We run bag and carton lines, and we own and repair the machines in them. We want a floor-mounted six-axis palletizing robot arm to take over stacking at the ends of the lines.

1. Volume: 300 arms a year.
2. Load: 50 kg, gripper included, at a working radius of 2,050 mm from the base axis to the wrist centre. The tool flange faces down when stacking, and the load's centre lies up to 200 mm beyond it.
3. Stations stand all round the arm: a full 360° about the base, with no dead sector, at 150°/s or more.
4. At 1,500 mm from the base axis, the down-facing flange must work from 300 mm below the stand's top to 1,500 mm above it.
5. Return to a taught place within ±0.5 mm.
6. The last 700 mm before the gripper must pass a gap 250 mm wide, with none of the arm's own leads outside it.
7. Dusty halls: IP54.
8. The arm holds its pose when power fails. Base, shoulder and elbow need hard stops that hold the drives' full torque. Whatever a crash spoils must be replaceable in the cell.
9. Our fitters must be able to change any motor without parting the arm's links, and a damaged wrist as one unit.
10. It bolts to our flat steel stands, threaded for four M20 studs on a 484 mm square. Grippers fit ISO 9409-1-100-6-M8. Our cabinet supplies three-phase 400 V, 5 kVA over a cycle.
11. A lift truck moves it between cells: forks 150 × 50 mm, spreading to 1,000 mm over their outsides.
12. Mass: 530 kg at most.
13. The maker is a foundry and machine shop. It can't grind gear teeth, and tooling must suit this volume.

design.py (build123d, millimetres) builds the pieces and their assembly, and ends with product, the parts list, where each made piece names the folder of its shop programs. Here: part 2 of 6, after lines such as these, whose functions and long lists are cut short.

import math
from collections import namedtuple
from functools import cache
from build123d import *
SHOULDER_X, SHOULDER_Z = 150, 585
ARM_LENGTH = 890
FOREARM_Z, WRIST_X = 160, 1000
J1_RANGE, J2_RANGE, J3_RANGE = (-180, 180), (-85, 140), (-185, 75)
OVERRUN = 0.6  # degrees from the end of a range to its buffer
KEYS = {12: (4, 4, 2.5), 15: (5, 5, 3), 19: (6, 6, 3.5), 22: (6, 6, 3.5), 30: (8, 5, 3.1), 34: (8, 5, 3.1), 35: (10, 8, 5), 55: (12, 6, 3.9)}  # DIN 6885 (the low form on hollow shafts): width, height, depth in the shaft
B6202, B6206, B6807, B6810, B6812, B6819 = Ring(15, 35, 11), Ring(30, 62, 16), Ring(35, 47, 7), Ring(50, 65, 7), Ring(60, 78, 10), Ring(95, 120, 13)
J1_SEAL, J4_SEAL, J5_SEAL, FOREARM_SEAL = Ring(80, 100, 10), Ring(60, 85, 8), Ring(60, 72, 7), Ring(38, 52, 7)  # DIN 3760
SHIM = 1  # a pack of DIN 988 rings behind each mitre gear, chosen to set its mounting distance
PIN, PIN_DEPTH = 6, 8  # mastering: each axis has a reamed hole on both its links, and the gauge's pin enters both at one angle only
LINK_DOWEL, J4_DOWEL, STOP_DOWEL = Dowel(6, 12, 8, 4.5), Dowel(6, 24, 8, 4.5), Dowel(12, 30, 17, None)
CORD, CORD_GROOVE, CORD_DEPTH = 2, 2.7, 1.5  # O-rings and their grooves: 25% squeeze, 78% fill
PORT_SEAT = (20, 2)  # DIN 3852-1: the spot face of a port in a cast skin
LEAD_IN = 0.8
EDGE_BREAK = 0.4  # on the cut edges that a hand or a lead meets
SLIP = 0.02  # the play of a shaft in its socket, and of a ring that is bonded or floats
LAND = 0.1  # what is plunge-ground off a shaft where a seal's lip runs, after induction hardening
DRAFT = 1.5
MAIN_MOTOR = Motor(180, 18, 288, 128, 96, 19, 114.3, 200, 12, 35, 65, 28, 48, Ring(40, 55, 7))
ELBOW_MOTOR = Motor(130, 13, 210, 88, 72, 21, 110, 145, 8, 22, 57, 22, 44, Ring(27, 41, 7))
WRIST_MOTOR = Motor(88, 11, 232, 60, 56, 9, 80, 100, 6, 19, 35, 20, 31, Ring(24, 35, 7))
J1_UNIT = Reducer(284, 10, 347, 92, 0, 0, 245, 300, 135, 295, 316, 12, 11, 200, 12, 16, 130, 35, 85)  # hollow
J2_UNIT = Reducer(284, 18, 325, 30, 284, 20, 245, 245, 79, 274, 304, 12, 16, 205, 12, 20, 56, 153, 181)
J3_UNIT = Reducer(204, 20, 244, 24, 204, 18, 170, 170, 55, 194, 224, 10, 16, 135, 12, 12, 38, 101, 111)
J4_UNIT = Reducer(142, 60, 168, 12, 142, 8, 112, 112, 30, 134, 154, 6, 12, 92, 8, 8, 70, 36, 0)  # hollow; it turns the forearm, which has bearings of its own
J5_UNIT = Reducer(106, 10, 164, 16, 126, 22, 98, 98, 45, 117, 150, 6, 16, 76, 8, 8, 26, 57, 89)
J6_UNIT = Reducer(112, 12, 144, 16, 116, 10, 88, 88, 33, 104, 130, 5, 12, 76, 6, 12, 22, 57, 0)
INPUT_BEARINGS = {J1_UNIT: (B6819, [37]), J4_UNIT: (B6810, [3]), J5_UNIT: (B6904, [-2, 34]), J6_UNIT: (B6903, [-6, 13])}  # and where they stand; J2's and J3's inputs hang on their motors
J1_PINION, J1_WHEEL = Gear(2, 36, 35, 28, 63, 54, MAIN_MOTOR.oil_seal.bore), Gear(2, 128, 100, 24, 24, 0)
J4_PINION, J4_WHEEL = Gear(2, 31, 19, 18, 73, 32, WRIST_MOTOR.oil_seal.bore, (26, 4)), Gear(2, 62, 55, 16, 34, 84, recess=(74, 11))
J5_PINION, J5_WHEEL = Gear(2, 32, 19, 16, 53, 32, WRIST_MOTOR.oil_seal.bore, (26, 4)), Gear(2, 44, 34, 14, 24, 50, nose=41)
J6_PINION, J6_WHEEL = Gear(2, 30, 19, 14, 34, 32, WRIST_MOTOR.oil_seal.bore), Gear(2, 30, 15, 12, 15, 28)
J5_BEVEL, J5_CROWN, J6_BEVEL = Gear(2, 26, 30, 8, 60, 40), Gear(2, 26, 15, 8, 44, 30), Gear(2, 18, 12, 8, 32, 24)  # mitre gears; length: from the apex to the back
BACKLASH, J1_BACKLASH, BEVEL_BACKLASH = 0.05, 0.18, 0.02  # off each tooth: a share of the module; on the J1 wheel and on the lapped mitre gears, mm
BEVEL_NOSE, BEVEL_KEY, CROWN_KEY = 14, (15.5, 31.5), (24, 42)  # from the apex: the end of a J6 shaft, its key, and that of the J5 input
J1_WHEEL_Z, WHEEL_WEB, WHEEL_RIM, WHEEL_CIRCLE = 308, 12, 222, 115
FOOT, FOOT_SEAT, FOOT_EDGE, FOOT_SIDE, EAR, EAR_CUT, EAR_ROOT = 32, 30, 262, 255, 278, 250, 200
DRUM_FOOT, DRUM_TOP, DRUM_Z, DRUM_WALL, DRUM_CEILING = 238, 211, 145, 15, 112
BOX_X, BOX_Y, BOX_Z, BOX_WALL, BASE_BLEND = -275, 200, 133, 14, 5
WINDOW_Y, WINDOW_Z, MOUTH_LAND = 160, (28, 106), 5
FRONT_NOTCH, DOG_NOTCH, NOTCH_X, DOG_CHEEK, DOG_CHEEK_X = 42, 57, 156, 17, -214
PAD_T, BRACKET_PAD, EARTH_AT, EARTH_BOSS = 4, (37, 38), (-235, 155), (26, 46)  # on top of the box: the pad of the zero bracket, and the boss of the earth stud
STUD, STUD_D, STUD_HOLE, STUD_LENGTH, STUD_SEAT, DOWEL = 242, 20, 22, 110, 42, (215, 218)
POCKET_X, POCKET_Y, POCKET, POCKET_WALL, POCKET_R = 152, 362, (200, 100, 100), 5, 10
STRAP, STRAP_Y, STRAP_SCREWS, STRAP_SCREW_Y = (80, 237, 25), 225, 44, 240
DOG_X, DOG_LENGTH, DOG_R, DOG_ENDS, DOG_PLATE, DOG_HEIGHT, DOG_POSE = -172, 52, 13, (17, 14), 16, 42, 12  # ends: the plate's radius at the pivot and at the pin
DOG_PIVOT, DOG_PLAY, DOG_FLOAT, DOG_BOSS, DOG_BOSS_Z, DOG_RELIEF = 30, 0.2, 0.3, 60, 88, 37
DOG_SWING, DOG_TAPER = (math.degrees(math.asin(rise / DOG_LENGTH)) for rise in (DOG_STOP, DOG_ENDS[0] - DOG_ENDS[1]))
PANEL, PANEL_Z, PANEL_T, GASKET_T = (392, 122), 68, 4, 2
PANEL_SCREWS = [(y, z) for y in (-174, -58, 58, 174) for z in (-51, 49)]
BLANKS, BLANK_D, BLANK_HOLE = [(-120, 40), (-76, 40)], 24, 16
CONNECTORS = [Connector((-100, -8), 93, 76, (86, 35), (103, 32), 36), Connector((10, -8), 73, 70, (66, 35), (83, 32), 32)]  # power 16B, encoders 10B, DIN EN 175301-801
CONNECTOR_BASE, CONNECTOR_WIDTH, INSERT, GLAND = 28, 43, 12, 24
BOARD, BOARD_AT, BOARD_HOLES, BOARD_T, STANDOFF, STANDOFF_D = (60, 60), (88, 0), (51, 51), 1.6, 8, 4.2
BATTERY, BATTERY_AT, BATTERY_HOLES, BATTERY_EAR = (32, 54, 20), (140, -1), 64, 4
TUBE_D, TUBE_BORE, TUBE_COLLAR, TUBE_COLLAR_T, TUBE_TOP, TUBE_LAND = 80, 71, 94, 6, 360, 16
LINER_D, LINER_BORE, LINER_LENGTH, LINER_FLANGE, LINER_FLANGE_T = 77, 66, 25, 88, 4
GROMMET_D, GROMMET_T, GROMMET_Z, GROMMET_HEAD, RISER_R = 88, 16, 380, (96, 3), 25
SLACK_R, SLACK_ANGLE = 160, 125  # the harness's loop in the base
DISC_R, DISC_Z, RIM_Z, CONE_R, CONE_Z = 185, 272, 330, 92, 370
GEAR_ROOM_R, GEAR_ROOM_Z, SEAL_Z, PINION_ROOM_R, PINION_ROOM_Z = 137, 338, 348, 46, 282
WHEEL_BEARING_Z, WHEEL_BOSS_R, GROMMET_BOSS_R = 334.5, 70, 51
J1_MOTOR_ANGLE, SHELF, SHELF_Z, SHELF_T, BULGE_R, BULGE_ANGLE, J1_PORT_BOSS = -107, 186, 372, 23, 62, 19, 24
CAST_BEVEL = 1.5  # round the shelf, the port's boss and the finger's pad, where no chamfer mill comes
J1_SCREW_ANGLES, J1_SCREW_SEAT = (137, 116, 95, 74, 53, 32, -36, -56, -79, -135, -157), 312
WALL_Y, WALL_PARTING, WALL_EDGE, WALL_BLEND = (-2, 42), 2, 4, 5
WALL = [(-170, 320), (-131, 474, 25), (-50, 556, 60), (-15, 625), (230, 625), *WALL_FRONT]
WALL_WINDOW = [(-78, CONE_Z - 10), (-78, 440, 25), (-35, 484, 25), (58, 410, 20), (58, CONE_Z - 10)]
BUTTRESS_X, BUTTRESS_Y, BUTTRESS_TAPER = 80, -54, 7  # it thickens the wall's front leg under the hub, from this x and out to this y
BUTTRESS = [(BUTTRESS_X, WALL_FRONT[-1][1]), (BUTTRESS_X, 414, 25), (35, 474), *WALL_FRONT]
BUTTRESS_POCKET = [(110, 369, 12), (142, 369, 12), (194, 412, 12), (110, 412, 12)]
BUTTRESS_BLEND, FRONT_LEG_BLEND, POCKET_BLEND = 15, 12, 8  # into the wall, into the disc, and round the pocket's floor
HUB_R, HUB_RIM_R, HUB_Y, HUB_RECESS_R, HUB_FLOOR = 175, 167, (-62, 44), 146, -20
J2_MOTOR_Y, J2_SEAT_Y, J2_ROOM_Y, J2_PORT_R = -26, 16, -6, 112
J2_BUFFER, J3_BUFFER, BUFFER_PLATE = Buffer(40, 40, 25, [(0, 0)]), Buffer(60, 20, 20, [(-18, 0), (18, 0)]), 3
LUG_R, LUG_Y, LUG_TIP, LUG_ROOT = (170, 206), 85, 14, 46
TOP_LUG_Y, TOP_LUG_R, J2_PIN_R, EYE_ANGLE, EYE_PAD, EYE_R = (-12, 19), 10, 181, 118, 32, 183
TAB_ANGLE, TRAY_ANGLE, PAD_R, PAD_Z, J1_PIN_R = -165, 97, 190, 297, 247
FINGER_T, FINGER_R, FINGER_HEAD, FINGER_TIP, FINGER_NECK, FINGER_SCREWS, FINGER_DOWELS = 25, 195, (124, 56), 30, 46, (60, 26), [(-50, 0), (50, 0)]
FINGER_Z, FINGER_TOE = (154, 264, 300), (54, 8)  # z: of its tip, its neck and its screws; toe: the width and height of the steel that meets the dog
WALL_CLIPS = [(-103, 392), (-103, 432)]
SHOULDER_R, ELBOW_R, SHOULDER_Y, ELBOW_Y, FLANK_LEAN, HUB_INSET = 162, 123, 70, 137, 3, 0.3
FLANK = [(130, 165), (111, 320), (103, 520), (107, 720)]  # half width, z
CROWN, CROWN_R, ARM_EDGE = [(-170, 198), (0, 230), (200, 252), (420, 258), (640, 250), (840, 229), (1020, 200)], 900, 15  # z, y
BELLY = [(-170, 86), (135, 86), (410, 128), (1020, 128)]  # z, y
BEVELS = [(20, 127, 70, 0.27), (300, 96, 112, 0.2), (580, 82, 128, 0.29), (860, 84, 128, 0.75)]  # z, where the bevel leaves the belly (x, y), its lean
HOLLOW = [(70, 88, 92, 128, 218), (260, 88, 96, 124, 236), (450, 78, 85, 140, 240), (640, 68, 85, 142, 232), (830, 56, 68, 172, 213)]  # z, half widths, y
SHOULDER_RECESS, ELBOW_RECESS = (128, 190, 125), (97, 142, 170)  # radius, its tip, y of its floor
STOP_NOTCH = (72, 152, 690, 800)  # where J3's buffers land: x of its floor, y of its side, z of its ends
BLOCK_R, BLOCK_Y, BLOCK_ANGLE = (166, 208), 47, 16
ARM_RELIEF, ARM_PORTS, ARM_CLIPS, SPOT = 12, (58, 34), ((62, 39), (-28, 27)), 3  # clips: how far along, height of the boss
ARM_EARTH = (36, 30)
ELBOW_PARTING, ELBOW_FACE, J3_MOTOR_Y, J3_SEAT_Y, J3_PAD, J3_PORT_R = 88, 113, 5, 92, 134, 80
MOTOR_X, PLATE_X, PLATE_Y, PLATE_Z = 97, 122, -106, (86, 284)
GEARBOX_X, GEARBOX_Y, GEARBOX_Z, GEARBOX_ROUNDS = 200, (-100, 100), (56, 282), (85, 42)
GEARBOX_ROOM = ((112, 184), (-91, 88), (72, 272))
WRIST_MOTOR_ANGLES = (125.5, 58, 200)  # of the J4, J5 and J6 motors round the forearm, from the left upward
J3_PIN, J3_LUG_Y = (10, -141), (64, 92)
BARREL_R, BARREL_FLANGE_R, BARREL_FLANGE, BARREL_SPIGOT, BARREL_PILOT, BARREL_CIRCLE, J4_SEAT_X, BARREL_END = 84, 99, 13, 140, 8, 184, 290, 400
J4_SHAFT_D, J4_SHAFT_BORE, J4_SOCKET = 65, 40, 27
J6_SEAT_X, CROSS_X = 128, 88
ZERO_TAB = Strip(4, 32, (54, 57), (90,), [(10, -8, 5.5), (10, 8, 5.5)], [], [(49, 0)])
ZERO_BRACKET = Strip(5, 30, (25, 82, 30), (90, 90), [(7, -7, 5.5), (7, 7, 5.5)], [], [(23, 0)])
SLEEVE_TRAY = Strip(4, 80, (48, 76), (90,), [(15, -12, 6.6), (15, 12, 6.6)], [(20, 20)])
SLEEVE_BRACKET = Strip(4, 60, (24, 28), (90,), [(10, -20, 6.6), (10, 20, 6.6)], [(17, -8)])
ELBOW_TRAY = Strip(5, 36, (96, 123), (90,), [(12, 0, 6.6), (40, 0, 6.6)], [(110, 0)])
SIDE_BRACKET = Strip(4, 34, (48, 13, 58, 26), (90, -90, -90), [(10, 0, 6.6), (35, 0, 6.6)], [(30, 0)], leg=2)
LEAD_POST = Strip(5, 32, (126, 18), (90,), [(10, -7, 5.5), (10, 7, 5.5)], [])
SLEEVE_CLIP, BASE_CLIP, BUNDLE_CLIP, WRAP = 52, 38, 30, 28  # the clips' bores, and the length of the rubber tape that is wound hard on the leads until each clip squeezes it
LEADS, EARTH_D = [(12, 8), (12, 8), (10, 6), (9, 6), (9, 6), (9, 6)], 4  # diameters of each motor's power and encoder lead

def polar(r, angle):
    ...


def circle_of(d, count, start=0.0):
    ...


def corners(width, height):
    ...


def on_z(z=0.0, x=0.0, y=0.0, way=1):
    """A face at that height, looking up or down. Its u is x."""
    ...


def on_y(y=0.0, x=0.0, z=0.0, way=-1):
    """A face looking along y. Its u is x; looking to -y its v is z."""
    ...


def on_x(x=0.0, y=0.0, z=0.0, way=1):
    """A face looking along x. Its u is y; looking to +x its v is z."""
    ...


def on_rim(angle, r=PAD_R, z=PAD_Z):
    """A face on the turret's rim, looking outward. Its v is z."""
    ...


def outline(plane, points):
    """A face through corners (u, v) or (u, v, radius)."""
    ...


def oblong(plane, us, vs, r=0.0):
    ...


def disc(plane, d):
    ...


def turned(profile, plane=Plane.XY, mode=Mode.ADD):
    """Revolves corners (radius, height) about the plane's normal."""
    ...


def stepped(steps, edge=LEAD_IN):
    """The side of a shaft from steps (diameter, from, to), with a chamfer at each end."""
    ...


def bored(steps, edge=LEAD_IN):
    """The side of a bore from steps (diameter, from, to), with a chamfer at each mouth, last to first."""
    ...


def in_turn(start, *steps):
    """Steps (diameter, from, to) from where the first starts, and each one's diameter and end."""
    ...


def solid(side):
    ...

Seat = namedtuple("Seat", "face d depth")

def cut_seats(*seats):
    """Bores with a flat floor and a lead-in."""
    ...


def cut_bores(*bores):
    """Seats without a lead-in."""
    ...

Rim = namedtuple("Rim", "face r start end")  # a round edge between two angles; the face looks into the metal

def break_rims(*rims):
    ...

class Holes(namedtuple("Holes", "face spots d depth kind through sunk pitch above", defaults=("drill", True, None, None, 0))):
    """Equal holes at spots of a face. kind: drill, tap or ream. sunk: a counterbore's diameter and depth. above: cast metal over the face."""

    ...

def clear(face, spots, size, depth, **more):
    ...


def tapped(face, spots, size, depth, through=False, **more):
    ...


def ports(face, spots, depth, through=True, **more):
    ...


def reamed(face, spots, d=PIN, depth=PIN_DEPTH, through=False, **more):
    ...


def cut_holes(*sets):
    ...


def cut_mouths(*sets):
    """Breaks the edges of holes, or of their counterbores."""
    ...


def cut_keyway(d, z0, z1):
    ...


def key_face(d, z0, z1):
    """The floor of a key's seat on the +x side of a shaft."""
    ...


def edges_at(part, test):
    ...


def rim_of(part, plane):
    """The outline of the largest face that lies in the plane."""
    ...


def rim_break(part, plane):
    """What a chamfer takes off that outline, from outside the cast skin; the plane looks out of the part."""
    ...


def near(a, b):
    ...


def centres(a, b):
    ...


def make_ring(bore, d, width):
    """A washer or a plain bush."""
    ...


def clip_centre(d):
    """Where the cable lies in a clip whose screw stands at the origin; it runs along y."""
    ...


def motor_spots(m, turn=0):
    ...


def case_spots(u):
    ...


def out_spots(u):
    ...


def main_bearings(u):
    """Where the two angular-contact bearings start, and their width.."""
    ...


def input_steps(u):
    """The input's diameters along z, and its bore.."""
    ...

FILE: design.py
def wheel_taps():
    return tapped(on_z(DISC_Z - J1_WHEEL_Z, way=-1), circle_of(WHEEL_CIRCLE, 6), 8, 16)


INPUT_KEYS = {J5_UNIT: (J5_CROWN.bore, *(J5_UNIT.out + SHIM + J5_CROWN.length - z for z in CROWN_KEY[::-1])), J6_UNIT: (J6_BEVEL.bore, *(CROSS_X - J6_SEAT_X + z for z in BEVEL_KEY))}


@cache
def make_input(u):
    """The input gear, without its teeth.."""
    shaft, bore = input_steps(u)
    z0, z1 = shaft[0][1], shaft[-1][2]
    with BuildPart() as gear:
        turned(stepped(shaft, 0.5) + [(bore / 2, z1), (bore / 2, z0)])
        if u is J1_UNIT:
            cut_holes(wheel_taps())
        elif u in INPUT_KEYS:
            extrude(key_face(*INPUT_KEYS[u]), KEYS[INPUT_KEYS[u][0]][1], mode=Mode.SUBTRACT)
        else:
            d, depth = {J2_UNIT: (MAIN_MOTOR.shaft, MAIN_MOTOR.reach), J3_UNIT: (ELBOW_MOTOR.shaft, ELBOW_MOTOR.reach), J4_UNIT: (J4_WHEEL.bore, J4_SOCKET)}[u]
            cut_seats(Seat(on_z(z0, way=-1), d + SLIP, depth))
            cut_keyway(d, z0, z0 + depth)
    return gear.part


def make_input_bearing(u):
    ring = INPUT_BEARINGS[u][0]
    return make_ring(ring.bore + 0.04, ring.d, ring.width)


def make_main_bearing(u):
    return make_ring(u.carrier + 0.1, u.bearing, main_bearings(u)[2])


# ---------------------------------------------------------------- teeth, and the mitre gears
def half_tooth(module, teeth, r, thin, angle=20):
    """Half the angle that an involute tooth takes at that radius, in radians."""
    pitch, alpha = module * teeth / 2, math.radians(angle)
    roll = math.acos(min(1, pitch * math.cos(alpha) / r))
    return (math.pi * module / 2 - thin) / (2 * pitch) + math.tan(alpha) - alpha - math.tan(roll) + roll


def tooth_outline(module, teeth, root, tip, thin, angle=20):
    """Involute teeth between two radii, one of them on +x."""
    start = max(root, module * teeth / 2 * math.cos(math.radians(angle)))
    edges = []
    for k in range(teeth):
        at = lambda r, side, turn=0: Vector(*polar(r, 360 * (k + turn) / teeth + side * math.degrees(half_tooth(module, teeth, r, thin, angle))))
        flank = [start + (tip - start) * t for t in (0, 0.1, 0.3, 0.6, 1)]
        edges += [Edge.make_spline([at(r, -1) for r in flank]), Edge.make_line(at(tip, -1), at(tip, 1)), Edge.make_spline([at(r, 1) for r in flank[::-1]])]
        if start > root + 0.4:
            edges += [Edge.make_line(at(start, 1), at(root, 1)), Edge.make_line(at(root, 1), at(root, -1, 1)), Edge.make_line(at(root, -1, 1), at(start, -1, 1))]
        else:
            edges += [Edge.make_three_point_arc(at(start, 1), Vector(*polar(root, 360 * (k + 0.5) / teeth)), at(start, -1, 1))]
    return Wire(edges)


def cut_teeth(module, teeth, tip, thin, z0, z1, angle=20):
    """The gaps that a hob leaves in a blank of the radius tip."""
    gaps = Face(Wire.make_circle(tip + 5), [tooth_outline(module, teeth, module * (teeth / 2 - 1.25), tip + 0.2, thin, angle)])
    extrude(gaps.moved(Pos(0, 0, z0)), z1 - z0, dir=(0, 0, 1), mode=Mode.SUBTRACT)


def bevel_heel(g):
    """How far the front of the hub lies behind the apex."""
    return g.module * (g.teeth / 2 + 1.25 * math.sqrt(0.5)) + 1.5


def bevel_tap(g):
    """For the set screw, a quarter turn from the key."""
    return tapped(on_y(g.hub / 2, 0, -(g.length + bevel_heel(g)) / 2, 1), [(0, 0)], 4 if g is J6_BEVEL else 5, (g.hub - g.bore) / 2 + 0.6, True)


@cache
def make_bevel(g):
    """The apex is the origin, the back toward -z, a tooth and the keyway on +x."""
    r, s = g.module * g.teeth / 2, math.sqrt(0.5)
    cone, root = r / s, 1.25 * g.module * s
    k = 1 - g.face / cone

    def tooth(scale):
        flanks = []
        for side in (1, -1):
            spots = [(cone + h, side * half_tooth(g.module, g.teeth / s, cone + h, BEVEL_BACKLASH)) for h in (g.module * t for t in (-1.2, -0.75, -0.4, 0, 0.5, 1))]
            flanks.append([Vector(r + (q * math.cos(a) - cone) * s, q * math.sin(a), (q * math.cos(a) - cone) * s - r) * scale for q, a in spots])
        (a, *_, b), (c, *_, d) = flanks
        sink = Vector(-s, 0, -s) * (0.3 * g.module * scale)
        return Wire([Edge.make_spline(flanks[0]), Edge.make_line(b, d), Edge.make_spline(flanks[1][::-1]), Edge.make_line(c, c + sink), Edge.make_line(c + sink, a + sink), Edge.make_line(a + sink, a)])

    one = Solid.make_loft([tooth(0.997), tooth(k + 0.004)], ruled=True)
    heel = bevel_heel(g)
    with BuildPart() as gear:
        turned([(g.bore / 2, 0.3 - g.length), (g.bore / 2 + 0.3, -g.length), (g.hub / 2, -g.length), (g.hub / 2, -heel), (r - root - 1.5, -heel), (r - root, -r - root),
                (k * (r - root), -k * (r + root)), (k * (r - root) - 0.6, -k * (r + root) - 0.6), (g.bore / 2, -k * (r + root) - 0.6)])
        with PolarLocations(0, g.teeth):
            add(one)
        extrude(disc(Plane.XY, g.module * (g.teeth + 1)), -g.length, mode=Mode.INTERSECT)
        cut_keyway(g.bore, -g.length, -heel if g is J5_BEVEL else 0)
        cut_holes(bevel_tap(g))
    return gear.part


# ---------------------------------------------------------------- on the connector panel: z out of the panel, x along the robot's -y
def make_connector(c):
    length, width = c.length, CONNECTOR_WIDTH
    with BuildPart() as housing:
        extrude(oblong(Plane.XY, (-length / 2 - 10, length / 2 + 10), (-width / 2, width / 2), 4), 4)
        extrude(oblong(Plane.XY, (-length / 2, length / 2), (-width / 2, width / 2), 5), CONNECTOR_BASE)
        extrude(oblong(Plane.XY, (4 - c.cut[0] / 2, c.cut[0] / 2 - 4), (-16, 16), 2), -INSERT)
        cut_holes(clear(on_z(4), corners(*c.holes), 4, 4))
    return housing.part


def make_hood(c):
    length, width, height = c.length, CONNECTOR_WIDTH, c.height
    with BuildPart() as hood:
        extrude(oblong(Plane.XY, (-length / 2, length / 2), (-width / 2, width / 2), 5), height, taper=1)
        fillet(hood.edges().group_by(Axis.Z)[-1], 3)
        for side in (1, -1):  # the latch, shut over its pins
            extrude(disc(on_x(side * (length / 2 - 2), 0, 6, side), 9), 8)
            extrude(outline(on_x(side * (length / 2 + 3) - 1), [(-11, -8, 5), (9, -8, 5), (width / 2 + 6, 4), (width / 2 + 6, 16), (-11, 16, 8)]), 2)
            cheek = on_x(side * (length / 2 + 4), 0, 4, side)
            revolve(oblong(Plane(cheek.origin, (0, 0, -1), (0, side, 0)), (7.5, 10.5), (0, 1.5)).rotate(Axis(cheek.origin, (1, 0, 0)), -45), Axis(cheek.origin, (1, 0, 0)), 270)  # its spring
            extrude(disc(cheek.shift_origin(cheek.origin + Vector(0, width / 2, 6)), 5), 1)  # the rivet of its handle
        extrude(oblong(on_x(-length / 2 - 4), (width / 2 + 2, width / 2 + 8), (3, 20), 2), length + 8)
    return hood.part


def make_gland(c):
    with BuildPart() as gland:
        with BuildSketch():
            RegularPolygon(c.gland / 2 + 1, 6, major_radius=False)
        extrude(amount=5)
        with BuildSketch(on_z(9)):
            RegularPolygon(c.gland / 2 + 1, 6, major_radius=False)
        extrude(amount=10)
        turned([(0, 0), (c.gland / 2, 0), (c.gland / 2, GLAND, 4), (0, GLAND)])
    return gland.part


BATTERY_SPOTS = [(0, side * BATTERY_HOLES / 2) for side in (1, -1)]


def make_battery():
    width, height, depth = BATTERY
    with BuildPart() as box:
        extrude(oblong(Plane.XY, (-8, 8), (-BATTERY_HOLES / 2 - 5, BATTERY_HOLES / 2 + 5), 4), BATTERY_EAR)
        extrude(oblong(Plane.XY, (-width / 2, width / 2), (-height / 2, height / 2), 3), depth)
        cut_holes(clear(on_z(BATTERY_EAR), BATTERY_SPOTS, 3, BATTERY_EAR))
    return box.part


STANDOFF_TAP = tapped(on_z(STANDOFF), [(0, 0)], 3, 5)


def make_standoff():
    """Its foot is closed, so that no hole passes through the panel."""
    with BuildPart() as standoff:
        extrude(disc(Plane.XY, STANDOFF_D), STANDOFF)
        cut_holes(STANDOFF_TAP)
    return standoff.part


# ================================================================ base
J1_SEAT_Z = DISC_Z - J1_UNIT.out
LINER_Z = J1_SEAT_Z - TUBE_COLLAR_T - 0.1
BASE_SEATS = [Seat(on_z(DRUM_Z), J1_UNIT.out_d, DRUM_Z - J1_SEAT_Z), Seat(on_z(J1_SEAT_Z), TUBE_COLLAR + 0.4, J1_SEAT_Z - LINER_Z), Seat(on_z(LINER_Z), LINER_FLANGE + 0.2, LINER_FLANGE_T)]
DOG_BORES = [Seat(on_z(BOX_Z, DOG_X), DOG_PIVOT, BOX_Z - DOG_BOSS_Z), Seat(on_z(BOX_Z, DOG_X), DOG_PIVOT + 2 * CORD_DEPTH, CORD_GROOVE)]  # for its journal and its O-ring
J1_PIN = polar(J1_PIN_R, TAB_ANGLE)
BRACKET_AT = (J1_PIN[0] + ZERO_BRACKET.legs[0] - ZERO_BRACKET.pins[0][0], J1_PIN[1])
PAD_TOP = BOX_Z + PAD_T
BASE_RING = (J1_UNIT.out_circle / 2 - 13, J1_UNIT.out_circle / 2 + 13, DRUM_CEILING + 2)  # the seat of the reducer's screws
BASE_HOLES = {
    "studs": Holes(on_z(FOOT), corners(2 * STUD, 2 * STUD), STUD_HOLE, FOOT, sunk=(STUD_SEAT, FOOT - FOOT_SEAT)),
    "dowels": Holes(on_z(FOOT), corners(2 * DOWEL[0], 2 * DOWEL[1]), 10, FOOT, "ream"),
    "straps": tapped(on_z(FOOT_SEAT), [(x + side * STRAP_SCREWS / 2, y) for x, y in corners(2 * POCKET_X, 2 * STRAP_SCREW_Y) for side in (-1, 1)], 12, FOOT_SEAT, True),
    "reducer": clear(on_z(J1_SEAT_Z), [polar(J1_UNIT.out_circle / 2, 360 * (k + 0.5) / J1_UNIT.out_count) for k in range(J1_UNIT.out_count)], 12, J1_SEAT_Z - DRUM_CEILING),
    "bracket": tapped(on_z(PAD_TOP), [(BRACKET_AT[0] - u, BRACKET_AT[1] + v) for u, v, d in ZERO_BRACKET.holes], 5, 9),
    "panel": tapped(on_x(BOX_X, 0, PANEL_Z, -1), [(y, -z) for y, z in PANEL_SCREWS], 5, 9),
    "earth": tapped(on_z(PAD_TOP), [EARTH_AT], 8, PAD_T + BOX_WALL - 1, True),
    "clip": tapped(on_z(DRUM_CEILING, *polar(SLACK_R - clip_centre(BASE_CLIP)[0], SLACK_ANGLE), -1), [(0, 0)], 6, 12),
}
NOTCH_RIM = Rim(on_z(BOX_Z, way=-1), DRUM_FOOT - (DRUM_FOOT - DRUM_TOP) * BOX_Z / DRUM_Z, -9.5, 9.5)
SOLE_MOUTHS = {name: BASE_HOLES[name]._replace(face=on_z(way=-1)) for name in ("dowels", "straps")}

@cache
def base_body():
    ear = [(FOOT_EDGE, EAR_ROOT - 25, 20), (EAR, EAR_ROOT, 8), (EAR, EAR_CUT, 8), (EAR_CUT, EAR, 8), (EAR_ROOT, EAR, 8), (EAR_ROOT - 20, FOOT_SIDE, 20)]
    half = ear + [(-x, y, r) for x, y, r in ear[:1:-1]]
    with BuildPart() as base:
        turned([(0, 0), (DRUM_FOOT, 0), (DRUM_TOP, DRUM_Z, 3), (0, DRUM_Z)])
        box = extrude(oblong(Plane.XY, (-EAR - 10, 0), (-BOX_Y, BOX_Y)), BOX_Z, taper=DRAFT, mode=Mode.PRIVATE)
        add(box.fillet(4, box.edges().filter_by(Axis.X).group_by(Axis.Z)[-1]))
        fillet([edge for edge in base.edges(Select.NEW) if edge.center().Z > 1], BASE_BLEND)
        extrude(outline(Plane.XY, half + [(x, -y, r) for x, y, r in half[::-1]]), FOOT, taper=DRAFT)
        extrude(oblong(on_z(BOX_Z - 1, BRACKET_AT[0] - ZERO_BRACKET.legs[0] / 2, BRACKET_AT[1]), *((-size / 2, size / 2) for size in BRACKET_PAD), 3), PAD_T + 1, taper=3)
        turned([(0, BOX_Z), (EARTH_BOSS[1] / 2, BOX_Z), (EARTH_BOSS[0] / 2, PAD_TOP), (0, PAD_TOP)], on_z(0, *EARTH_AT))
        for side in (1, -1):  # cheeks for the stop dog
            extrude(oblong(on_z(BOX_Z - 2), (DOG_CHEEK_X, DOG_X), sorted((side * (DOG_NOTCH - 2), side * (DOG_NOTCH + DOG_CHEEK))), 3), DRUM_Z - BOX_Z + 1, taper=3)
        split(bisect_by=on_x(BOX_X))
        fillet(edges_at(base.part, lambda p: near(p.Z, FOOT) and abs(p.Y) < DRUM_FOOT and (math.hypot(p.X, p.Y) < DRUM_FOOT + BASE_BLEND or near(abs(p.Y), BOX_Y - FOOT * math.tan(math.radians(DRAFT))))), BASE_BLEND)
    return base.part


@cache
def base_room():
    with BuildPart() as room:
        turned([(0, 0), (DRUM_FOOT - DRUM_WALL, 0), (DRUM_TOP - DRUM_WALL + 6, DRUM_CEILING, 15), (0, DRUM_CEILING)])
        for start, end, top in ((BOX_X + BOX_WALL, DOG_X - 22, BOX_Z - BOX_WALL + 1), (DOG_X - 22, 0, DRUM_CEILING)):
            half = [(BOX_Y - BOX_WALL, 0), (BOX_Y - BOX_WALL, MOUTH_LAND), (BOX_Y - BOX_WALL - (top - MOUTH_LAND) * math.tan(math.radians(DRAFT)), top, 8)]
            extrude(outline(on_x(start), half + [(-y, *rest) for y, *rest in half[::-1]]), end - start)
        extrude(oblong(on_x(BOX_X), (-WINDOW_Y, WINDOW_Y), WINDOW_Z, 6), BOX_WALL)
        extrude(disc(on_z(DRUM_CEILING), TUBE_D), DRUM_Z - DRUM_CEILING)
        turned([(0, DOG_BOSS_Z), (DOG_BOSS / 2, DOG_BOSS_Z, 3), (DOG_BOSS / 2 + 3, BOX_Z), (0, BOX_Z)], on_z(0, DOG_X), Mode.SUBTRACT)
    return room.part


def dog_flank(inset=0.0):
    """The two ends of the notch's left wall, which the dog's flank lies on at its stop; or of a line that runs inside it."""
    angle = DOG_SWING - DOG_TAPER
    y, x = polar(DOG_ENDS[0] - inset, angle)
    return (DOG_X + x, y), (DOG_X + x - (DOG_NOTCH - inset - y) / math.tan(math.radians(angle)), DOG_NOTCH - inset)


def base_notches(z):
    """The outlines of the front notch and of the stop dog's."""
    root, corner = dog_flank()
    half = [root, (*corner, 10), (DOG_CHEEK_X - 10, DOG_NOTCH)]
    return oblong(on_z(z), (NOTCH_X, DRUM_FOOT), (-FRONT_NOTCH, FRONT_NOTCH), 10), outline(on_z(z), half + [(x, -y, *r) for x, y, *r in half[::-1]])


def make_base():
    inner, outer, z = BASE_RING
    with BuildPart() as base:
        add(base_body())
        chamfer(edges_at(base.part, lambda p: near(p.Z, 0) or near(p.X, BOX_X)), EDGE_BREAK)
        chamfer(rim_of(base.part, on_z(PAD_TOP)).edges(), EDGE_BREAK)
        add(base_room(), mode=Mode.SUBTRACT)
        mouth = DRUM_FOOT - DRUM_WALL
        turned([(0, 0), (mouth + EDGE_BREAK, 0), (mouth - EDGE_BREAK, 2 * EDGE_BREAK), (0, 2 * EDGE_BREAK)], mode=Mode.SUBTRACT)
        extrude(oblong(Plane.XY, (BOX_X + BOX_WALL - EDGE_BREAK, 0), (BOX_WALL - BOX_Y - EDGE_BREAK, BOX_Y - BOX_WALL + EDGE_BREAK)), 2 * EDGE_BREAK, taper=45, mode=Mode.SUBTRACT)
        cut_seats(*BASE_SEATS)
        turned([(inner - EDGE_BREAK, DRUM_CEILING), (outer + EDGE_BREAK, DRUM_CEILING), (outer, DRUM_CEILING + EDGE_BREAK), (outer, z), (inner, z), (inner, DRUM_CEILING + EDGE_BREAK)], mode=Mode.SUBTRACT)
        for notch in base_notches(BOX_Z):
            extrude(notch, DRUM_Z - BOX_Z, mode=Mode.SUBTRACT)
        for notch in base_notches(DRUM_Z):
            extrude(offset(notch, EDGE_BREAK, kind=Kind.INTERSECTION, mode=Mode.PRIVATE), 2 * EDGE_BREAK, dir=(0, 0, -1), taper=45, mode=Mode.SUBTRACT)
        break_rims(NOTCH_RIM)
        cut_bores(Seat(on_z(DRUM_Z, DOG_X), DOG_RELIEF, DRUM_Z - BOX_Z), *DOG_BORES)
        for x, y in corners(2 * POCKET_X, 2):
            extrude(oblong(on_z(FOOT_SEAT), (x - STRAP[0] / 2 - 4, x + STRAP[0] / 2 + 4), (y * (STRAP_Y - 4), y * (EAR + 20)), 10), FOOT - FOOT_SEAT, mode=Mode.SUBTRACT)
        cut_holes(*BASE_HOLES.values())
        cut_mouths(*SOLE_MOUTHS.values())
    return base.part


def make_fork_pocket():
    width, height, length = POCKET
    with BuildPart() as pocket:
        with BuildSketch(on_x(-length / 2)):
            RectangleRounded(width, height, POCKET_R)
            RectangleRounded(width - 2 * POCKET_WALL, height - 2 * POCKET_WALL, POCKET_R - POCKET_WALL, mode=Mode.SUBTRACT)
        extrude(amount=length)
    return pocket.part


STRAP_HOLES = clear(on_z(STRAP[2]), [(side * STRAP_SCREWS / 2, STRAP_SCREW_Y - STRAP_Y) for side in (-1, 1)], 12, STRAP[2])


def make_pocket_foot():
    width, length, height = STRAP
    with BuildPart() as foot:
        extrude(oblong(Plane.XY, (-width / 2, width / 2), (0, length)), height)
        cut_holes(STRAP_HOLES)
    return foot.part


DOG_JOURNAL = BOX_Z - DOG_BOSS_Z + DOG_FLOAT
DOG_TAP = tapped(on_z(-DOG_JOURNAL, way=-1), [(0, 0)], 12, 24)


def dog_plate():
    """Round at both ends, with straight flanks."""
    (big, small), (a, b) = DOG_ENDS, polar(1, 90 - DOG_TAPER)
    with BuildSketch(mode=Mode.PRIVATE) as plate:
        with BuildLine():
            ThreePointArc((big * a, big * b), (-big, 0), (big * a, -big * b))
            ThreePointArc((DOG_LENGTH + small * a, -small * b), (DOG_LENGTH + small, 0), (DOG_LENGTH + small * a, small * b))
            for side in (1, -1):
                Line((big * a, side * big * b), (DOG_LENGTH + small * a, side * small * b))
        make_face()
    return plate.sketch.face()


def make_stop_dog():
    """Its journal carries the tipping moment into the base, and its flank lies flat on the notch's wall, so the finger gives way first. At the finger's 46 kN the plate
    has 950 MPa at most of the 1250 that it bears at 45 HRC, the journal 550; the iron has 230 MPa in the bore and 100 on the wall."""
    with BuildPart() as dog:
        extrude(dog_plate(), DOG_PLATE, dir=(0, 0, 1))
        extrude(disc(on_z(DOG_PLATE, DOG_LENGTH), 2 * DOG_R), DOG_HEIGHT - DOG_PLATE)
        r = (DOG_PIVOT - DOG_PLAY) / 2
        turned(solid([(r - LEAD_IN, -DOG_JOURNAL), (r, LEAD_IN - DOG_JOURNAL), (r, 0)]))
        cut_holes(DOG_TAP)
    return dog.part


PANEL_HOLES = {
    "base": clear(on_z(PANEL_T), PANEL_SCREWS, 5, PANEL_T),
    "blanks": Holes(on_z(PANEL_T), BLANKS, BLANK_HOLE, PANEL_T),
    "connectors": tapped(on_z(PANEL_T), [(c.at[0] + u, c.at[1] + v) for c in CONNECTORS for u, v in corners(*c.holes)], 4, PANEL_T, True),
    "standoffs": Holes(on_z(PANEL_T), [(at[0] + u, at[1] + v) for at, spots in ((BOARD_AT, corners(*BOARD_HOLES)), (BATTERY_AT, BATTERY_SPOTS)) for u, v in spots], STANDOFF_D, PANEL_T),
}
PANEL_WINDOW = ((-WINDOW_Y, WINDOW_Y), tuple(z - PANEL_Z for z in WINDOW_Z))


def make_connector_panel():
    with BuildPart() as panel:
        with BuildSketch():
            RectangleRounded(*PANEL, 4)
            for c in CONNECTORS:
                with Locations(c.at):
                    RectangleRounded(*c.cut, 3, mode=Mode.SUBTRACT)
        extrude(amount=PANEL_T)
        chamfer([edge for z in (0, PANEL_T) for edge in rim_of(panel.part, on_z(z)).edges()], EDGE_BREAK)
        cut_holes(*PANEL_HOLES.values())
    return panel.part


def make_panel_gasket():
    with BuildPart() as gasket:
        with BuildSketch():
            RectangleRounded(*PANEL, 4)
        extrude(amount=GASKET_T)
        extrude(oblong(Plane.XY, *PANEL_WINDOW, 6), GASKET_T, mode=Mode.SUBTRACT)
        cut_holes(clear(on_z(GASKET_T), PANEL_SCREWS, 5, GASKET_T))
    return gasket.part


def make_battery_board():
    with BuildPart() as board:
        with BuildSketch():
            Rectangle(*BOARD)
            with GridLocations(*BOARD_HOLES, 2, 2):
                Circle(1.6, mode=Mode.SUBTRACT)
        extrude(amount=BOARD_T)
    return board.part


TUBE_LENGTH = TUBE_TOP - J1_SEAT_Z
CABLE_TUBE = stepped(in_turn(-TUBE_COLLAR_T, (TUBE_COLLAR, 0), (TUBE_D, TUBE_LENGTH - TUBE_LAND), (J1_SEAL.bore - LAND, TUBE_LENGTH)), 1) + bored([(TUBE_BORE, -TUBE_COLLAR_T, TUBE_LENGTH)], 1.5)
TUBE_LINER = (stepped(in_turn(-LINER_LENGTH, (LINER_D, -LINER_FLANGE_T), (LINER_FLANGE, 0)), 0.5)
              + [(LINER_BORE / 2 + r, z) for r, z in ((2.5, 0), (0, -7), (0, 11 - LINER_LENGTH), (1.5, 4 - LINER_LENGTH), (4.5, -LINER_LENGTH))])


def make_cable_tube():
    with BuildPart() as tube:
        turned(CABLE_TUBE)
    return tube.part


def make_tube_liner():
    """A bell mouth under the cable tube, which keeps the turning harness off the steel and the iron.."""
    with BuildPart() as liner:
        turned(TUBE_LINER)
    return liner.part


def riser_spot(motor, which):
    """Where a lead lies in the cable tube."""
    return polar(RISER_R, 30 * (2 * motor + which) - 135)


def make_grommet():
    """Grips each lead in the turret above the tube, so that neither twist nor pull reaches the motors' plugs. Its slits are left out."""
    head, height = GROMMET_HEAD
    with BuildPart() as grommet:
        turned(solid(stepped(in_turn(-GROMMET_T, (GROMMET_D + 0.8, 0), (head, height)))))
        with BuildSketch(on_z(height)):
            Circle(EARTH_D / 2)
            for motor, pair in enumerate(LEADS):
                for which, d in enumerate(pair):
                    with Locations(riser_spot(motor, which)):
                        Circle(d / 2)
        extrude(amount=-GROMMET_T - height, mode=Mode.SUBTRACT)
    return grommet.part


# ================================================================ bent strips
def strip_legs(s):
    """Where each straight starts, on the strip's underside: its z looks through the strip."""
    places = [Location()]
    for length, angle in zip(s.legs, s.bends):
        centre = 2 * s.t if angle > 0 else -s.t
        places.append(places[-1] * Pos(length, 0, centre) * Rot(0, -angle, 0) * Pos(0, 0, -centre))
    return places


def late_holes(s):
    """Drilled after bending."""
    face = Plane(strip_legs(s)[s.leg] * Pos(0, 0, s.t))
    return reamed(face, s.pins, PIN, s.t, True) if s.pins else clear(face, s.clips, 6, s.t)


def make_strip(s):
    legs = strip_legs(s)
    with BuildPart() as strip:
        for place, length in zip(legs, s.legs):
            extrude(oblong(Plane(place), (0, length), (-s.width / 2, s.width / 2)), s.t)
        for place, length, angle in zip(legs, s.legs, s.bends):
            hinge = Axis((length, 0, 2 * s.t if angle > 0 else -s.t), (0, -math.copysign(1, angle), 0))
            revolve(oblong(on_x(length), (-s.width / 2, s.width / 2), (0, s.t)).moved(place), hinge.located(place), abs(angle))
        cut_holes(*[Holes(on_z(s.t), [(u, v)], d, s.t) for u, v, d in s.holes], *[late_holes(s)] * bool(s.clips or s.pins))
    return strip.part


def make_zero_tab():
    return make_strip(ZERO_TAB)


def make_zero_bracket():
    return make_strip(ZERO_BRACKET)


def make_sleeve_tray():
    return make_strip(SLEEVE_TRAY)


def make_sleeve_bracket():
    return make_strip(SLEEVE_BRACKET)


def make_elbow_tray():
    return make_strip(ELBOW_TRAY)


def make_side_bracket():
    return make_strip(SIDE_BRACKET)


def make_lead_post():
    return make_strip(LEAD_POST)


# ================================================================ turret
SOLE_RIM = Rim(on_z(DISC_Z), DISC_R, J1_MOTOR_ANGLE + BULGE_ANGLE, J1_MOTOR_ANGLE + 360 - BULGE_ANGLE)
J1_MOTOR_AT = polar(centres(J1_PINION, J1_WHEEL), J1_MOTOR_ANGLE)
SHELF_FACE = Plane((*J1_MOTOR_AT, SHELF_Z), (*polar(1, J1_MOTOR_ANGLE), 0), (0, 0, 1))
POST_FACE = Plane(SHELF_FACE.from_local_coords((SHELF / 2 - 32, SHELF / 2, -SHELF_T / 2)), SHELF_FACE.z_dir, SHELF_FACE.y_dir)
FINGER_PAD = on_rim(0, FINGER_R, FINGER_Z[2])
LUG_ANGLES = (J2_RANGE[0] - BLOCK_ANGLE - OVERRUN, J2_RANGE[1] + BLOCK_ANGLE + OVERRUN)
EYE_FACE = Plane(Pos(SHOULDER_X, WALL_PARTING - EYE_PAD / 2, SHOULDER_Z) * Rot(0, 90 - EYE_ANGLE, 0) * Pos(0, 0, EYE_R - 1))


def shoulder_face(y, way):
    return on_y(y, SHOULDER_X, SHOULDER_Z, way)


def cone_height(r):
    return RIM_Z + (CONE_Z - RIM_Z) * (DISC_R - r) / (DISC_R - CONE_R)


def lug_face(k):
    """The seat of the buffer on the rear (0) or front (1) stop lug: u is radial."""
    out = Vector(math.sin(math.radians(LUG_ANGLES[k])), 0, math.cos(math.radians(LUG_ANGLES[k])))
    ahead = Vector(out.Z, 0, -out.X) * (1 - 2 * k)
    return Plane(Vector(SHOULDER_X, LUG_Y - J2_BUFFER.width / 2, SHOULDER_Z) + out * (sum(LUG_R) / 2) - ahead * J2_BUFFER.t, out, ahead)


TURRET_SEATS = {
    "J1": Seat(on_z(DISC_Z, way=-1), J1_UNIT.spigot, J1_UNIT.back + 1),
    "bearing": Seat(on_z(WHEEL_BEARING_Z, way=-1), B6819.d + SLIP, SEAL_Z - WHEEL_BEARING_Z),
    "seal": Seat(on_z(SEAL_Z, way=-1), J1_SEAL.d, J1_SEAL.width),
    "J1 motor": Seat(SHELF_FACE, MAIN_MOTOR.pilot, 8),
    "J2 flange": Seat(shoulder_face(HUB_Y[1], 1), J2_UNIT.d + 1, HUB_Y[1] - J2_SEAT_Y),
    "J2": Seat(shoulder_face(J2_SEAT_Y, 1), J2_UNIT.spigot, J2_UNIT.back + 1),
    "J2 motor": Seat(shoulder_face(J2_MOTOR_Y, -1), MAIN_MOTOR.pilot, 8),
}
GROMMET_BORE = Seat(on_z(SEAL_Z + J1_SEAL.width, way=-1), GROMMET_D, GROMMET_Z - SEAL_Z - J1_SEAL.width)
TURRET_HOLES = {
    "J1": clear(on_z(J1_SCREW_SEAT + 10), [polar(J1_UNIT.case_circle / 2, a) for a in J1_SCREW_ANGLES], 12, J1_SCREW_SEAT + 10 - DISC_Z, sunk=(22, 10), above=SHELF_Z - J1_SCREW_SEAT - 10),
    "J1 motor": tapped(SHELF_FACE, motor_spots(MAIN_MOTOR), 12, 32, True),
    "J2": tapped(shoulder_face(J2_SEAT_Y, 1), case_spots(J2_UNIT), 12, 23),
    "J2 motor": tapped(shoulder_face(J2_MOTOR_Y, -1), motor_spots(MAIN_MOTOR), 12, J2_ROOM_Y - J2_MOTOR_Y, True),
    "J2 ports": ports(shoulder_face(HUB_FLOOR, -1), [(0, J2_PORT_R), (0, -J2_PORT_R)], J2_ROOM_Y - HUB_FLOOR, sunk=PORT_SEAT),
    "J1 port": ports(Plane(SHELF_FACE.from_local_coords((BULGE_R + 3, 0, 325 - SHELF_Z)), SHELF_FACE.y_dir, SHELF_FACE.x_dir), [(0, 0)], BULGE_R + 4 - PINION_ROOM_R),
    "J1 drain": ports(on_z(DISC_Z, *polar(centres(J1_PINION, J1_WHEEL) + 28, J1_MOTOR_ANGLE), -1), [(0, 0)], PINION_ROOM_Z - DISC_Z),
    "tab": tapped(on_rim(TAB_ANGLE), [(v, -4) for u, v, d in ZERO_TAB.holes], 5, 10),
    "tray": tapped(on_rim(TRAY_ANGLE), [(v, 0) for u, v, d in SLEEVE_TRAY.holes], 6, 12),
    "finger": tapped(FINGER_PAD, corners(*FINGER_SCREWS), 12, 18),
    "finger dowels": reamed(FINGER_PAD, FINGER_DOWELS, STOP_DOWEL.d, STOP_DOWEL.fast),
    "post": tapped(POST_FACE, [(0, v) for u, v, d in LEAD_POST.holes], 5, 10),
    "clips": tapped(on_y(WALL_Y[1], way=1), [(x, -z) for x, z in WALL_CLIPS], 6, WALL_Y[1] - WALL_Y[0], True),
    "rear buffer": tapped(lug_face(0), J2_BUFFER.screws, 6, 11),
    "front buffer": tapped(lug_face(1), J2_BUFFER.screws, 6, 11),
    "eye": tapped(EYE_FACE, [(0, 0)], 12, 18, above=1),
    "J2 pin": reamed(shoulder_face(TOP_LUG_Y[0], -1), [(0, J2_PIN_R)], PIN, TOP_LUG_Y[1] - TOP_LUG_Y[0], True),
}


@cache
def turret_foot():
    """The disc with the motor's shelf and the pads on its rim."""
    half = SHELF / 2
    with BuildPart() as foot:
        turned([(0, DISC_Z), (DISC_R, DISC_Z), (DISC_R, RIM_Z, 6), (CONE_R, CONE_Z, 20), (0, CONE_Z)])
        extrude(oblong(SHELF_FACE, (-half, half), (-half, half), 16), -SHELF_T)
        chamfer(rim_of(foot.part, SHELF_FACE).edges(), CAST_BEVEL)
        extrude(oblong(SHELF_FACE, (-half + 4, -10), (-half + 4, half - 4), 12), RIM_Z - 8 - SHELF_Z)
        turned([(0, DISC_Z), (BULGE_R, DISC_Z, 4), (BULGE_R, SHELF_Z - 5), (0, SHELF_Z - 5)], on_z(0, *J1_MOTOR_AT))
        extrude(disc(TURRET_HOLES["J1 port"].face, J1_PORT_BOSS), -12)
        for angle, us, vs in ((TAB_ANGLE, (-34, 19), (-14, 12)), (TRAY_ANGLE, (-26, 26), (-14, 14))):
            extrude(oblong(on_rim(angle), us, vs, 3), -14)
        extrude(oblong(FINGER_PAD, (-FINGER_HEAD[0] / 2, FINGER_HEAD[0] / 2), (2 - FINGER_HEAD[1] / 2, FINGER_HEAD[1] / 2 - 4), 6), DISC_R - FINGER_R - 16)
        for face in (TURRET_HOLES["J1 port"].face, FINGER_PAD):
            chamfer(rim_of(foot.part, face).edges(), CAST_BEVEL)
        extrude(outline(on_y(8), [(10 - DISC_R, DISC_Z + 6), (-DISC_R - 11, DISC_Z + 6, 2), (-DISC_R - 11, RIM_Z - 20, 4), (4 - DISC_R, RIM_Z - 1)]), 18)  # the wall's foot runs out in this lug
    return foot.part


@cache
def turret_body():
    (y0, y1), (right, left) = HUB_Y, WALL_Y
    with BuildPart() as turret:
        extrude(outline(on_y(right), WALL), right - left, taper=DRAFT)
        extrude(outline(on_y(right), WALL_WINDOW), right - left - 2, taper=-2, mode=Mode.SUBTRACT)  # the harness passes here
        fillet(edges_at(turret.part, lambda p: (near(p.Y, right) and p.X < BUTTRESS_X) or near(p.Y, left)), WALL_EDGE)
        extrude(outline(on_y(right), BUTTRESS), right - BUTTRESS_Y, taper=BUTTRESS_TAPER)  # it leads J1's torque from the disc into the hub
        fillet(edges_at(turret.part, lambda p: near(p.Y, BUTTRESS_Y)), WALL_EDGE)
        fillet(edges_at(turret.part, lambda p: near(p.Y, right) and p.X > BUTTRESS_X - 1 and p.Z < SHOULDER_Z), BUTTRESS_BLEND)
        add(turret_foot())
        roots = turret.edges(Select.NEW)
        fillet([edge for edge in roots if edge.center().X < 0], WALL_BLEND)
        fillet([edge for edge in roots if edge.center().X > 0], FRONT_LEG_BLEND)
        pocket = extrude(outline(on_y(BUTTRESS_Y), BUTTRESS_POCKET), BUTTRESS_Y - right, taper=3, mode=Mode.PRIVATE)  # it leaves two ribs, which freeze with the wall
        add(pocket.fillet(POCKET_BLEND, edges_at(pocket, lambda p: near(p.Y, right))), mode=Mode.SUBTRACT)
        turned([(0, y0), (HUB_RIM_R, y0, 4), (HUB_R, WALL_PARTING), (HUB_R - 1.2, y1, 3), (0, y1)], shoulder_face(0, 1))
        turned([(0, y0), (HUB_RECESS_R + 2, y0), (HUB_RECESS_R, HUB_FLOOR, 8), (0, HUB_FLOOR)], shoulder_face(0, 1), Mode.SUBTRACT)
        extrude(oblong(shoulder_face(HUB_FLOOR, -1), (-SHELF / 2, SHELF / 2), (-SHELF / 2, SHELF / 2), 16), HUB_FLOOR - J2_MOTOR_Y, taper=3)
        for k in (0, 1):  # stop lugs
            face = lug_face(k)
            root, tip = left - 6 - face.origin.Y, LUG_Y - face.origin.Y
            side = Plane(face.origin - face.x_dir * ((LUG_R[1] - LUG_R[0]) / 2), (0, 1, 0), face.x_dir)
            up = side.y_dir.dot(face.z_dir)
            extrude(outline(side, [(root, 0), (tip, 0, 2), (tip, -LUG_TIP * up, 6), (root, -LUG_ROOT * up)]), LUG_R[1] - LUG_R[0])
        top, r = J2_PIN_R + TOP_LUG_R, TOP_LUG_R
        for y in TOP_LUG_Y:  # lug for J2's mastering pin
            extrude(outline(shoulder_face(WALL_PARTING, -1), [(-r - 6, HUB_R - 8), (r + 6, HUB_R - 8), (r, top, 8), (-r, top, 8)]), WALL_PARTING - y, taper=3)
        pad = Plane(shoulder_face(WALL_PARTING, -1).origin, EYE_FACE.z_dir, (0, -1, 0))
        extrude(oblong(pad, (HUB_R - 16, EYE_R), (-EYE_PAD / 2, EYE_PAD / 2), 3), EYE_PAD, taper=3)  # pad for the lifting eye
        turned([(0, CONE_Z - 2), (GROMMET_BOSS_R + 1, CONE_Z - 2), (GROMMET_BOSS_R, GROMMET_Z, 2), (0, GROMMET_Z)])
    return turret.part


@cache
def turret_rooms():
    """The room of the J1 gears and that of the J2 reducer.."""
    seat, neck = B6819.d / 2 - 3, GROMMET_D / 2 - 3
    with BuildPart() as low:
        turned([(0, DISC_Z), (GEAR_ROOM_R, DISC_Z), (GEAR_ROOM_R, GEAR_ROOM_Z, 5), (WHEEL_BOSS_R + 3, SEAL_Z, 4), (WHEEL_BOSS_R, WHEEL_BEARING_Z, 2), (seat, WHEEL_BEARING_Z), (seat, SEAL_Z - 3), (neck, SEAL_Z - 3), (neck, GROMMET_Z + 2), (0, GROMMET_Z + 2)])
        turned([(0, PINION_ROOM_Z), (PINION_ROOM_R, PINION_ROOM_Z, 5), (PINION_ROOM_R, SHELF_Z - 20), (PINION_ROOM_R + 6, SHELF_Z - 10), (PINION_ROOM_R + 6, SHELF_Z), (0, SHELF_Z)], on_z(0, *J1_MOTOR_AT))
    with BuildPart() as high:
        turned([(0, J2_MOTOR_Y), (PINION_ROOM_R + 6, J2_MOTOR_Y), (PINION_ROOM_R + 6, J2_ROOM_Y), (J2_UNIT.spigot / 2 - 4, J2_ROOM_Y, 3), (J2_UNIT.spigot / 2 - 4, J2_SEAT_Y + 3),
                (J2_UNIT.d / 2 - 3, J2_SEAT_Y + 3), (J2_UNIT.d / 2 - 3, HUB_Y[1]), (0, HUB_Y[1])], shoulder_face(0, 1))
    return low.part, high.part


def make_turret():
    with BuildPart() as turret:
        add(turret_body())
        add(list(turret_rooms()), mode=Mode.SUBTRACT)
        add(rim_break(turret_body(), TURRET_SEATS["J2 motor"].face), mode=Mode.SUBTRACT)
        break_rims(SOLE_RIM)
        cut_seats(*TURRET_SEATS.values())
        cut_bores(GROMMET_BORE)
        cut_holes(*TURRET_HOLES.values())
        cut_mouths(TURRET_HOLES["J2 ports"])
        screws = TURRET_HOLES["J1"]
        chamfer(edges_at(turret.part, lambda p: near(p.Z, cone_height(math.hypot(p.X, p.Y))) and any(near(math.dist((p.X, p.Y), spot), screws.mouth() / 2) for spot in screws.spots)), EDGE_BREAK)
    return turret.part


FINGER_HOLES = {"screws": clear(on_z(FINGER_T), corners(*FINGER_SCREWS), 12, FINGER_T), "dowels": reamed(on_z(FINGER_T), FINGER_DOWELS, STOP_DOWEL.d, FINGER_T, True)}  # the reamer goes on into the turret once the screws are tight


def make_stop_finger():
    """Its toe meets the dog at both ends of J1's travel, low on the pin even when the finger leans. It springs back from the drive's peak torque (24 kN, 289 MPa).
    In a crash at full speed its taper bends at 46 kN, under what the dog and the reducer bear, takes the 2.9 kJ of the arm, its load and the rotor in 63 mm, and is replaced.."""
    (width, height), (tip, neck, screws), (toe, rise) = FINGER_HEAD, FINGER_Z, FINGER_TOE
    half = [(toe / 2, tip - screws), (toe / 2, tip + rise - screws), (FINGER_TIP / 2, tip + rise - screws, 3), (FINGER_NECK / 2, neck - screws, 20), (width / 2, -height / 2, 6), (width / 2, height / 2, 6)]
    with BuildPart() as finger:
        extrude(outline(Plane.XY, half + [(-u, v, *r) for u, v, *r in half[::-1]]), FINGER_T)
        cut_holes(*FINGER_HOLES.values())
    return finger.part

# ================================================================ upper arm
ARM_HUBS = [(0, SHOULDER_Y, J2_SEAT_Y + J2_UNIT.out, J2_UNIT, SHOULDER_RECESS, ARM_PORTS[0]),
            (ARM_LENGTH, ELBOW_Y, J3_SEAT_Y + J3_UNIT.out, J3_UNIT, ELBOW_RECESS, ARM_PORTS[1])]  # z, y of its face, y of the carrier's seat, ...
ARM_SEATS = [Seat(on_y(face, 0, z), u.out_d, seat - face) for z, face, seat, u, recess, port in ARM_HUBS]
ARM_RIMS = [Rim(on_y(SHOULDER_Y, way=1), SHOULDER_R - HUB_INSET, BLOCK_ANGLE - 87, 267 - BLOCK_ANGLE),
            Rim(on_y(ELBOW_Y, 0, ARM_LENGTH, 1), ELBOW_R - (ELBOW_Y - SHOULDER_Y) * math.tan(math.radians(FLANK_LEAN)), -186, 6)]
ARM_HOLES = {}
for name, (z, face, seat, u, (r, tip, floor), port), (along, boss) in zip(("J2", "J3"), ARM_HUBS, ARM_CLIPS):
    ARM_HOLES[name] = clear(on_y(floor, 0, z, 1), out_spots(u), u.out_screw, floor - seat, sunk=(21, SPOT))
    ARM_HOLES[name + " ports"] = ports(on_y(floor, 0, z, 1), [(port, 0), (-port, 0)], floor - seat - SPOT, sunk=PORT_SEAT)
    ARM_HOLES[name + " clip"] = tapped(on_y(floor + boss, 0, z, 1), [(-clip_centre(BUNDLE_CLIP)[0], -along)], 6, 12)
ARM_HOLES["earth"] = tapped(on_y(SHOULDER_RECESS[2], *ARM_EARTH, 1), [(0, 0)], 8, 12)
ARM_HOLES["J2 pin"] = reamed(on_y(BLOCK_Y), [(0, J2_PIN_R)])
ARM_HOLES["J3 pin"] = reamed(on_y(BELLY[-1][1], 0, ARM_LENGTH), [J3_PIN])


def crown_section(z, y):
    x = SHOULDER_R + 10
    edge = y - x * x / (2 * CROWN_R)
    return Wire([Edge.make_three_point_arc((-x, edge, z), (0, y, z), (x, edge, z)), *Wire.make_polygon([(x, edge, z), (x, 0, z), (-x, 0, z), (-x, edge, z)], close=False).edges()])


def teardrop(y, z, r, tip, way):
    """A round recess that runs out to a point along the arm."""
    small = 9
    lean = math.degrees(math.asin((r - small) / tip))
    (a, b), (c, d) = polar(r, lean), polar(small, lean)
    at = lambda u, v: (u, y, z + way * v)
    return Face(Wire([Edge.make_three_point_arc(at(-a, b), at(0, -r), at(a, b)), Edge.make_line(at(a, b), at(c, tip + d)),
                      Edge.make_three_point_arc(at(c, tip + d), at(0, tip + small), at(-c, tip + d)), Edge.make_line(at(-c, tip + d), at(-a, b))]))


def arm_outline(y):
    """The arm as seen from the side; its flanks lean in toward the crown."""
    inset = (y - SHOULDER_Y) * math.tan(math.radians(FLANK_LEAN))
    big, small = SHOULDER_R - inset, ELBOW_R - inset
    low, high = polar(big, 14), (polar(small, -7)[0], ARM_LENGTH + polar(small, -7)[1])
    with BuildSketch(on_y(y)) as side_view:
        with BuildLine():
            for side in (1, -1):
                Spline([(side * x, z) for x, z in (low, *[(x - inset, z) for x, z in FLANK], high)], tangents=[(side * u, v) for u, v in (polar(1, 104), polar(1, 83))])
            ThreePointArc(low, (0, -big), (-low[0], low[1]))
            ThreePointArc(high, (0, ARM_LENGTH + small), (-high[0], high[1]))
        make_face()
    return side_view.sketch.face()


@cache
def arm_body():
    lean = (SHOULDER_R + 10) * math.tan(math.radians(1))
    floor, notch_y, notch_from, notch_to = STOP_NOTCH
    with BuildPart() as arm:
        loft([arm_outline(SHOULDER_Y), arm_outline(290)], ruled=True)
        add(Solid.make_loft([crown_section(*row) for row in CROWN]), mode=Mode.INTERSECT)
        fillet(edges_at(arm.part, lambda p: p.Y > 180), ARM_EDGE)
        x = SHOULDER_R + 10
        add(Solid.make_loft([Wire.make_polygon([(-x, 0, z), (x, 0, z), (x, y + lean, z), (0, y, z), (-x, y + lean, z)]) for z, y in BELLY], ruled=True), mode=Mode.SUBTRACT)
        for side in (1, -1):
            add(Solid.make_loft([Wire.make_polygon([(side * (u - 20 * k), y - 20, z), (side * 260, y - 20, z), (side * (u + 130 * k), y + 130, z)]) for z, u, y, k in BEVELS]), mode=Mode.SUBTRACT)
        notch = extrude(oblong(on_x(floor), (BELLY[-1][1] - 10, notch_y), (notch_from, notch_to), 5), 50, taper=-DRAFT, mode=Mode.PRIVATE)
        add([notch, notch.mirror(Plane.YZ)], mode=Mode.SUBTRACT)
        for z, r, y0, y1 in ((0, SHOULDER_R, SHOULDER_Y, 175), (ARM_LENGTH, ELBOW_R, BELLY[-1][1] + 4, 180)):  # hubs
            turned(solid([(r - HUB_INSET - (y - SHOULDER_Y) * math.tan(math.radians(FLANK_LEAN)), y) for y in (y0, y1)]), on_y(0, 0, z, 1))
        inner, outer = BLOCK_R  # the block that meets the turret's lugs
        revolve(outline(on_x(), [(BLOCK_Y, inner + 1), (BLOCK_Y, outer - 14, 3), (100, outer + 4), (100, inner - 12), (SHOULDER_Y + 1, inner - 12), (SHOULDER_Y + 1, inner)]).rotate(Axis.Y, -BLOCK_ANGLE), Axis.Y, 2 * BLOCK_ANGLE)
    return arm.part


@cache
def arm_room():
    """The two recesses and the hollow between them, which the harness runs through."""
    with BuildPart() as room:
        add(Solid.make_loft([outline(on_z(z), [(-a, y0, 14), (a, y0, 14), (b, y1, 14), (-b, y1, 14)]).outer_wire() for z, a, b, y0, y1 in HOLLOW]))
        for (z, face, seat, u, (r, tip, floor), port), way in zip(ARM_HUBS, (1, -1)):
            turned([(0, floor), (r - 3, floor, 6), (r - 1, floor + 30), (0, floor + 30)], on_y(0, 0, z, 1))
            extrude(teardrop(floor + 22, z, r, tip, way), 280 - floor - 22, dir=(0, 1, 0))
        for name, (along, boss) in zip(("J2 clip", "J3 clip"), ARM_CLIPS):
            turned([(0, 0), (10, 0), (12, -boss - 1), (0, -boss - 1)], Plane(ARM_HOLES[name].places()[0]), Mode.SUBTRACT)
    return room.part


@cache
def arm_reliefs():
    """The cast hollows under the carriers' seats.."""
    with BuildPart() as reliefs:
        for z, face, seat, u, recess, port in ARM_HUBS:
            middle = u.out_circle / 2 - 15
            turned([(0, face - 12), (u.out_d / 2 - 3, face - 12), (u.out_d / 2 - 3, seat - 3), (middle, seat - 3), (middle - 2, seat + SPOT + 2), (0, seat + SPOT + 2)], on_y(0, 0, z, 1))
    return reliefs.part


def make_upper_arm():
    with BuildPart() as arm:
        add(arm_body())
        add([arm_room(), arm_reliefs()], mode=Mode.SUBTRACT)
        extrude(disc(on_y(ELBOW_Y, 0, ARM_LENGTH), 2 * ELBOW_R + 8), ARM_RELIEF, mode=Mode.SUBTRACT)
        break_rims(*ARM_RIMS)
        cut_seats(*ARM_SEATS)
        cut_holes(*ARM_HOLES.values())
    return arm.part


# ================================================================ elbow housing
WRIST_DRIVES = [(J4_PINION, J4_WHEEL), (J5_PINION, J5_WHEEL), (J6_PINION, J6_WHEEL)]
WRIST_MOTORS_AT = [polar(centres(*pair), angle) for pair, angle in zip(WRIST_DRIVES, WRIST_MOTOR_ANGLES)]
ELBOW_SEATS = {
    "J3 flange": Seat(on_y(ELBOW_FACE, way=1), J3_UNIT.d + 1, ELBOW_FACE - J3_SEAT_Y),
    "J3": Seat(on_y(J3_SEAT_Y, way=1), J3_UNIT.spigot, J3_UNIT.back + 1),
    "J3 motor": Seat(on_y(J3_MOTOR_Y), ELBOW_MOTOR.pilot, 8),
    "barrel": Seat(on_x(GEARBOX_X, 0, FOREARM_Z), BARREL_SPIGOT, GEARBOX_X - GEARBOX_ROOM[0][1] + 1),
    **{f"J{k + 4} motor": Seat(on_x(MOTOR_X, y, FOREARM_Z + z, -1), WRIST_MOTOR.pilot, GEARBOX_ROOM[0][0] - MOTOR_X + 1) for k, (y, z) in enumerate(WRIST_MOTORS_AT)},
}
BARREL_SPOTS = circle_of(BARREL_CIRCLE, 12, 15)
STOP_ANGLE, STOP_LEAN = 90 + sum(J3_RANGE) / 2, 180 - (J3_RANGE[1] - J3_RANGE[0]) / 2 - OVERRUN  # where J3's stop block stands, and how far from it the arm is when they meet
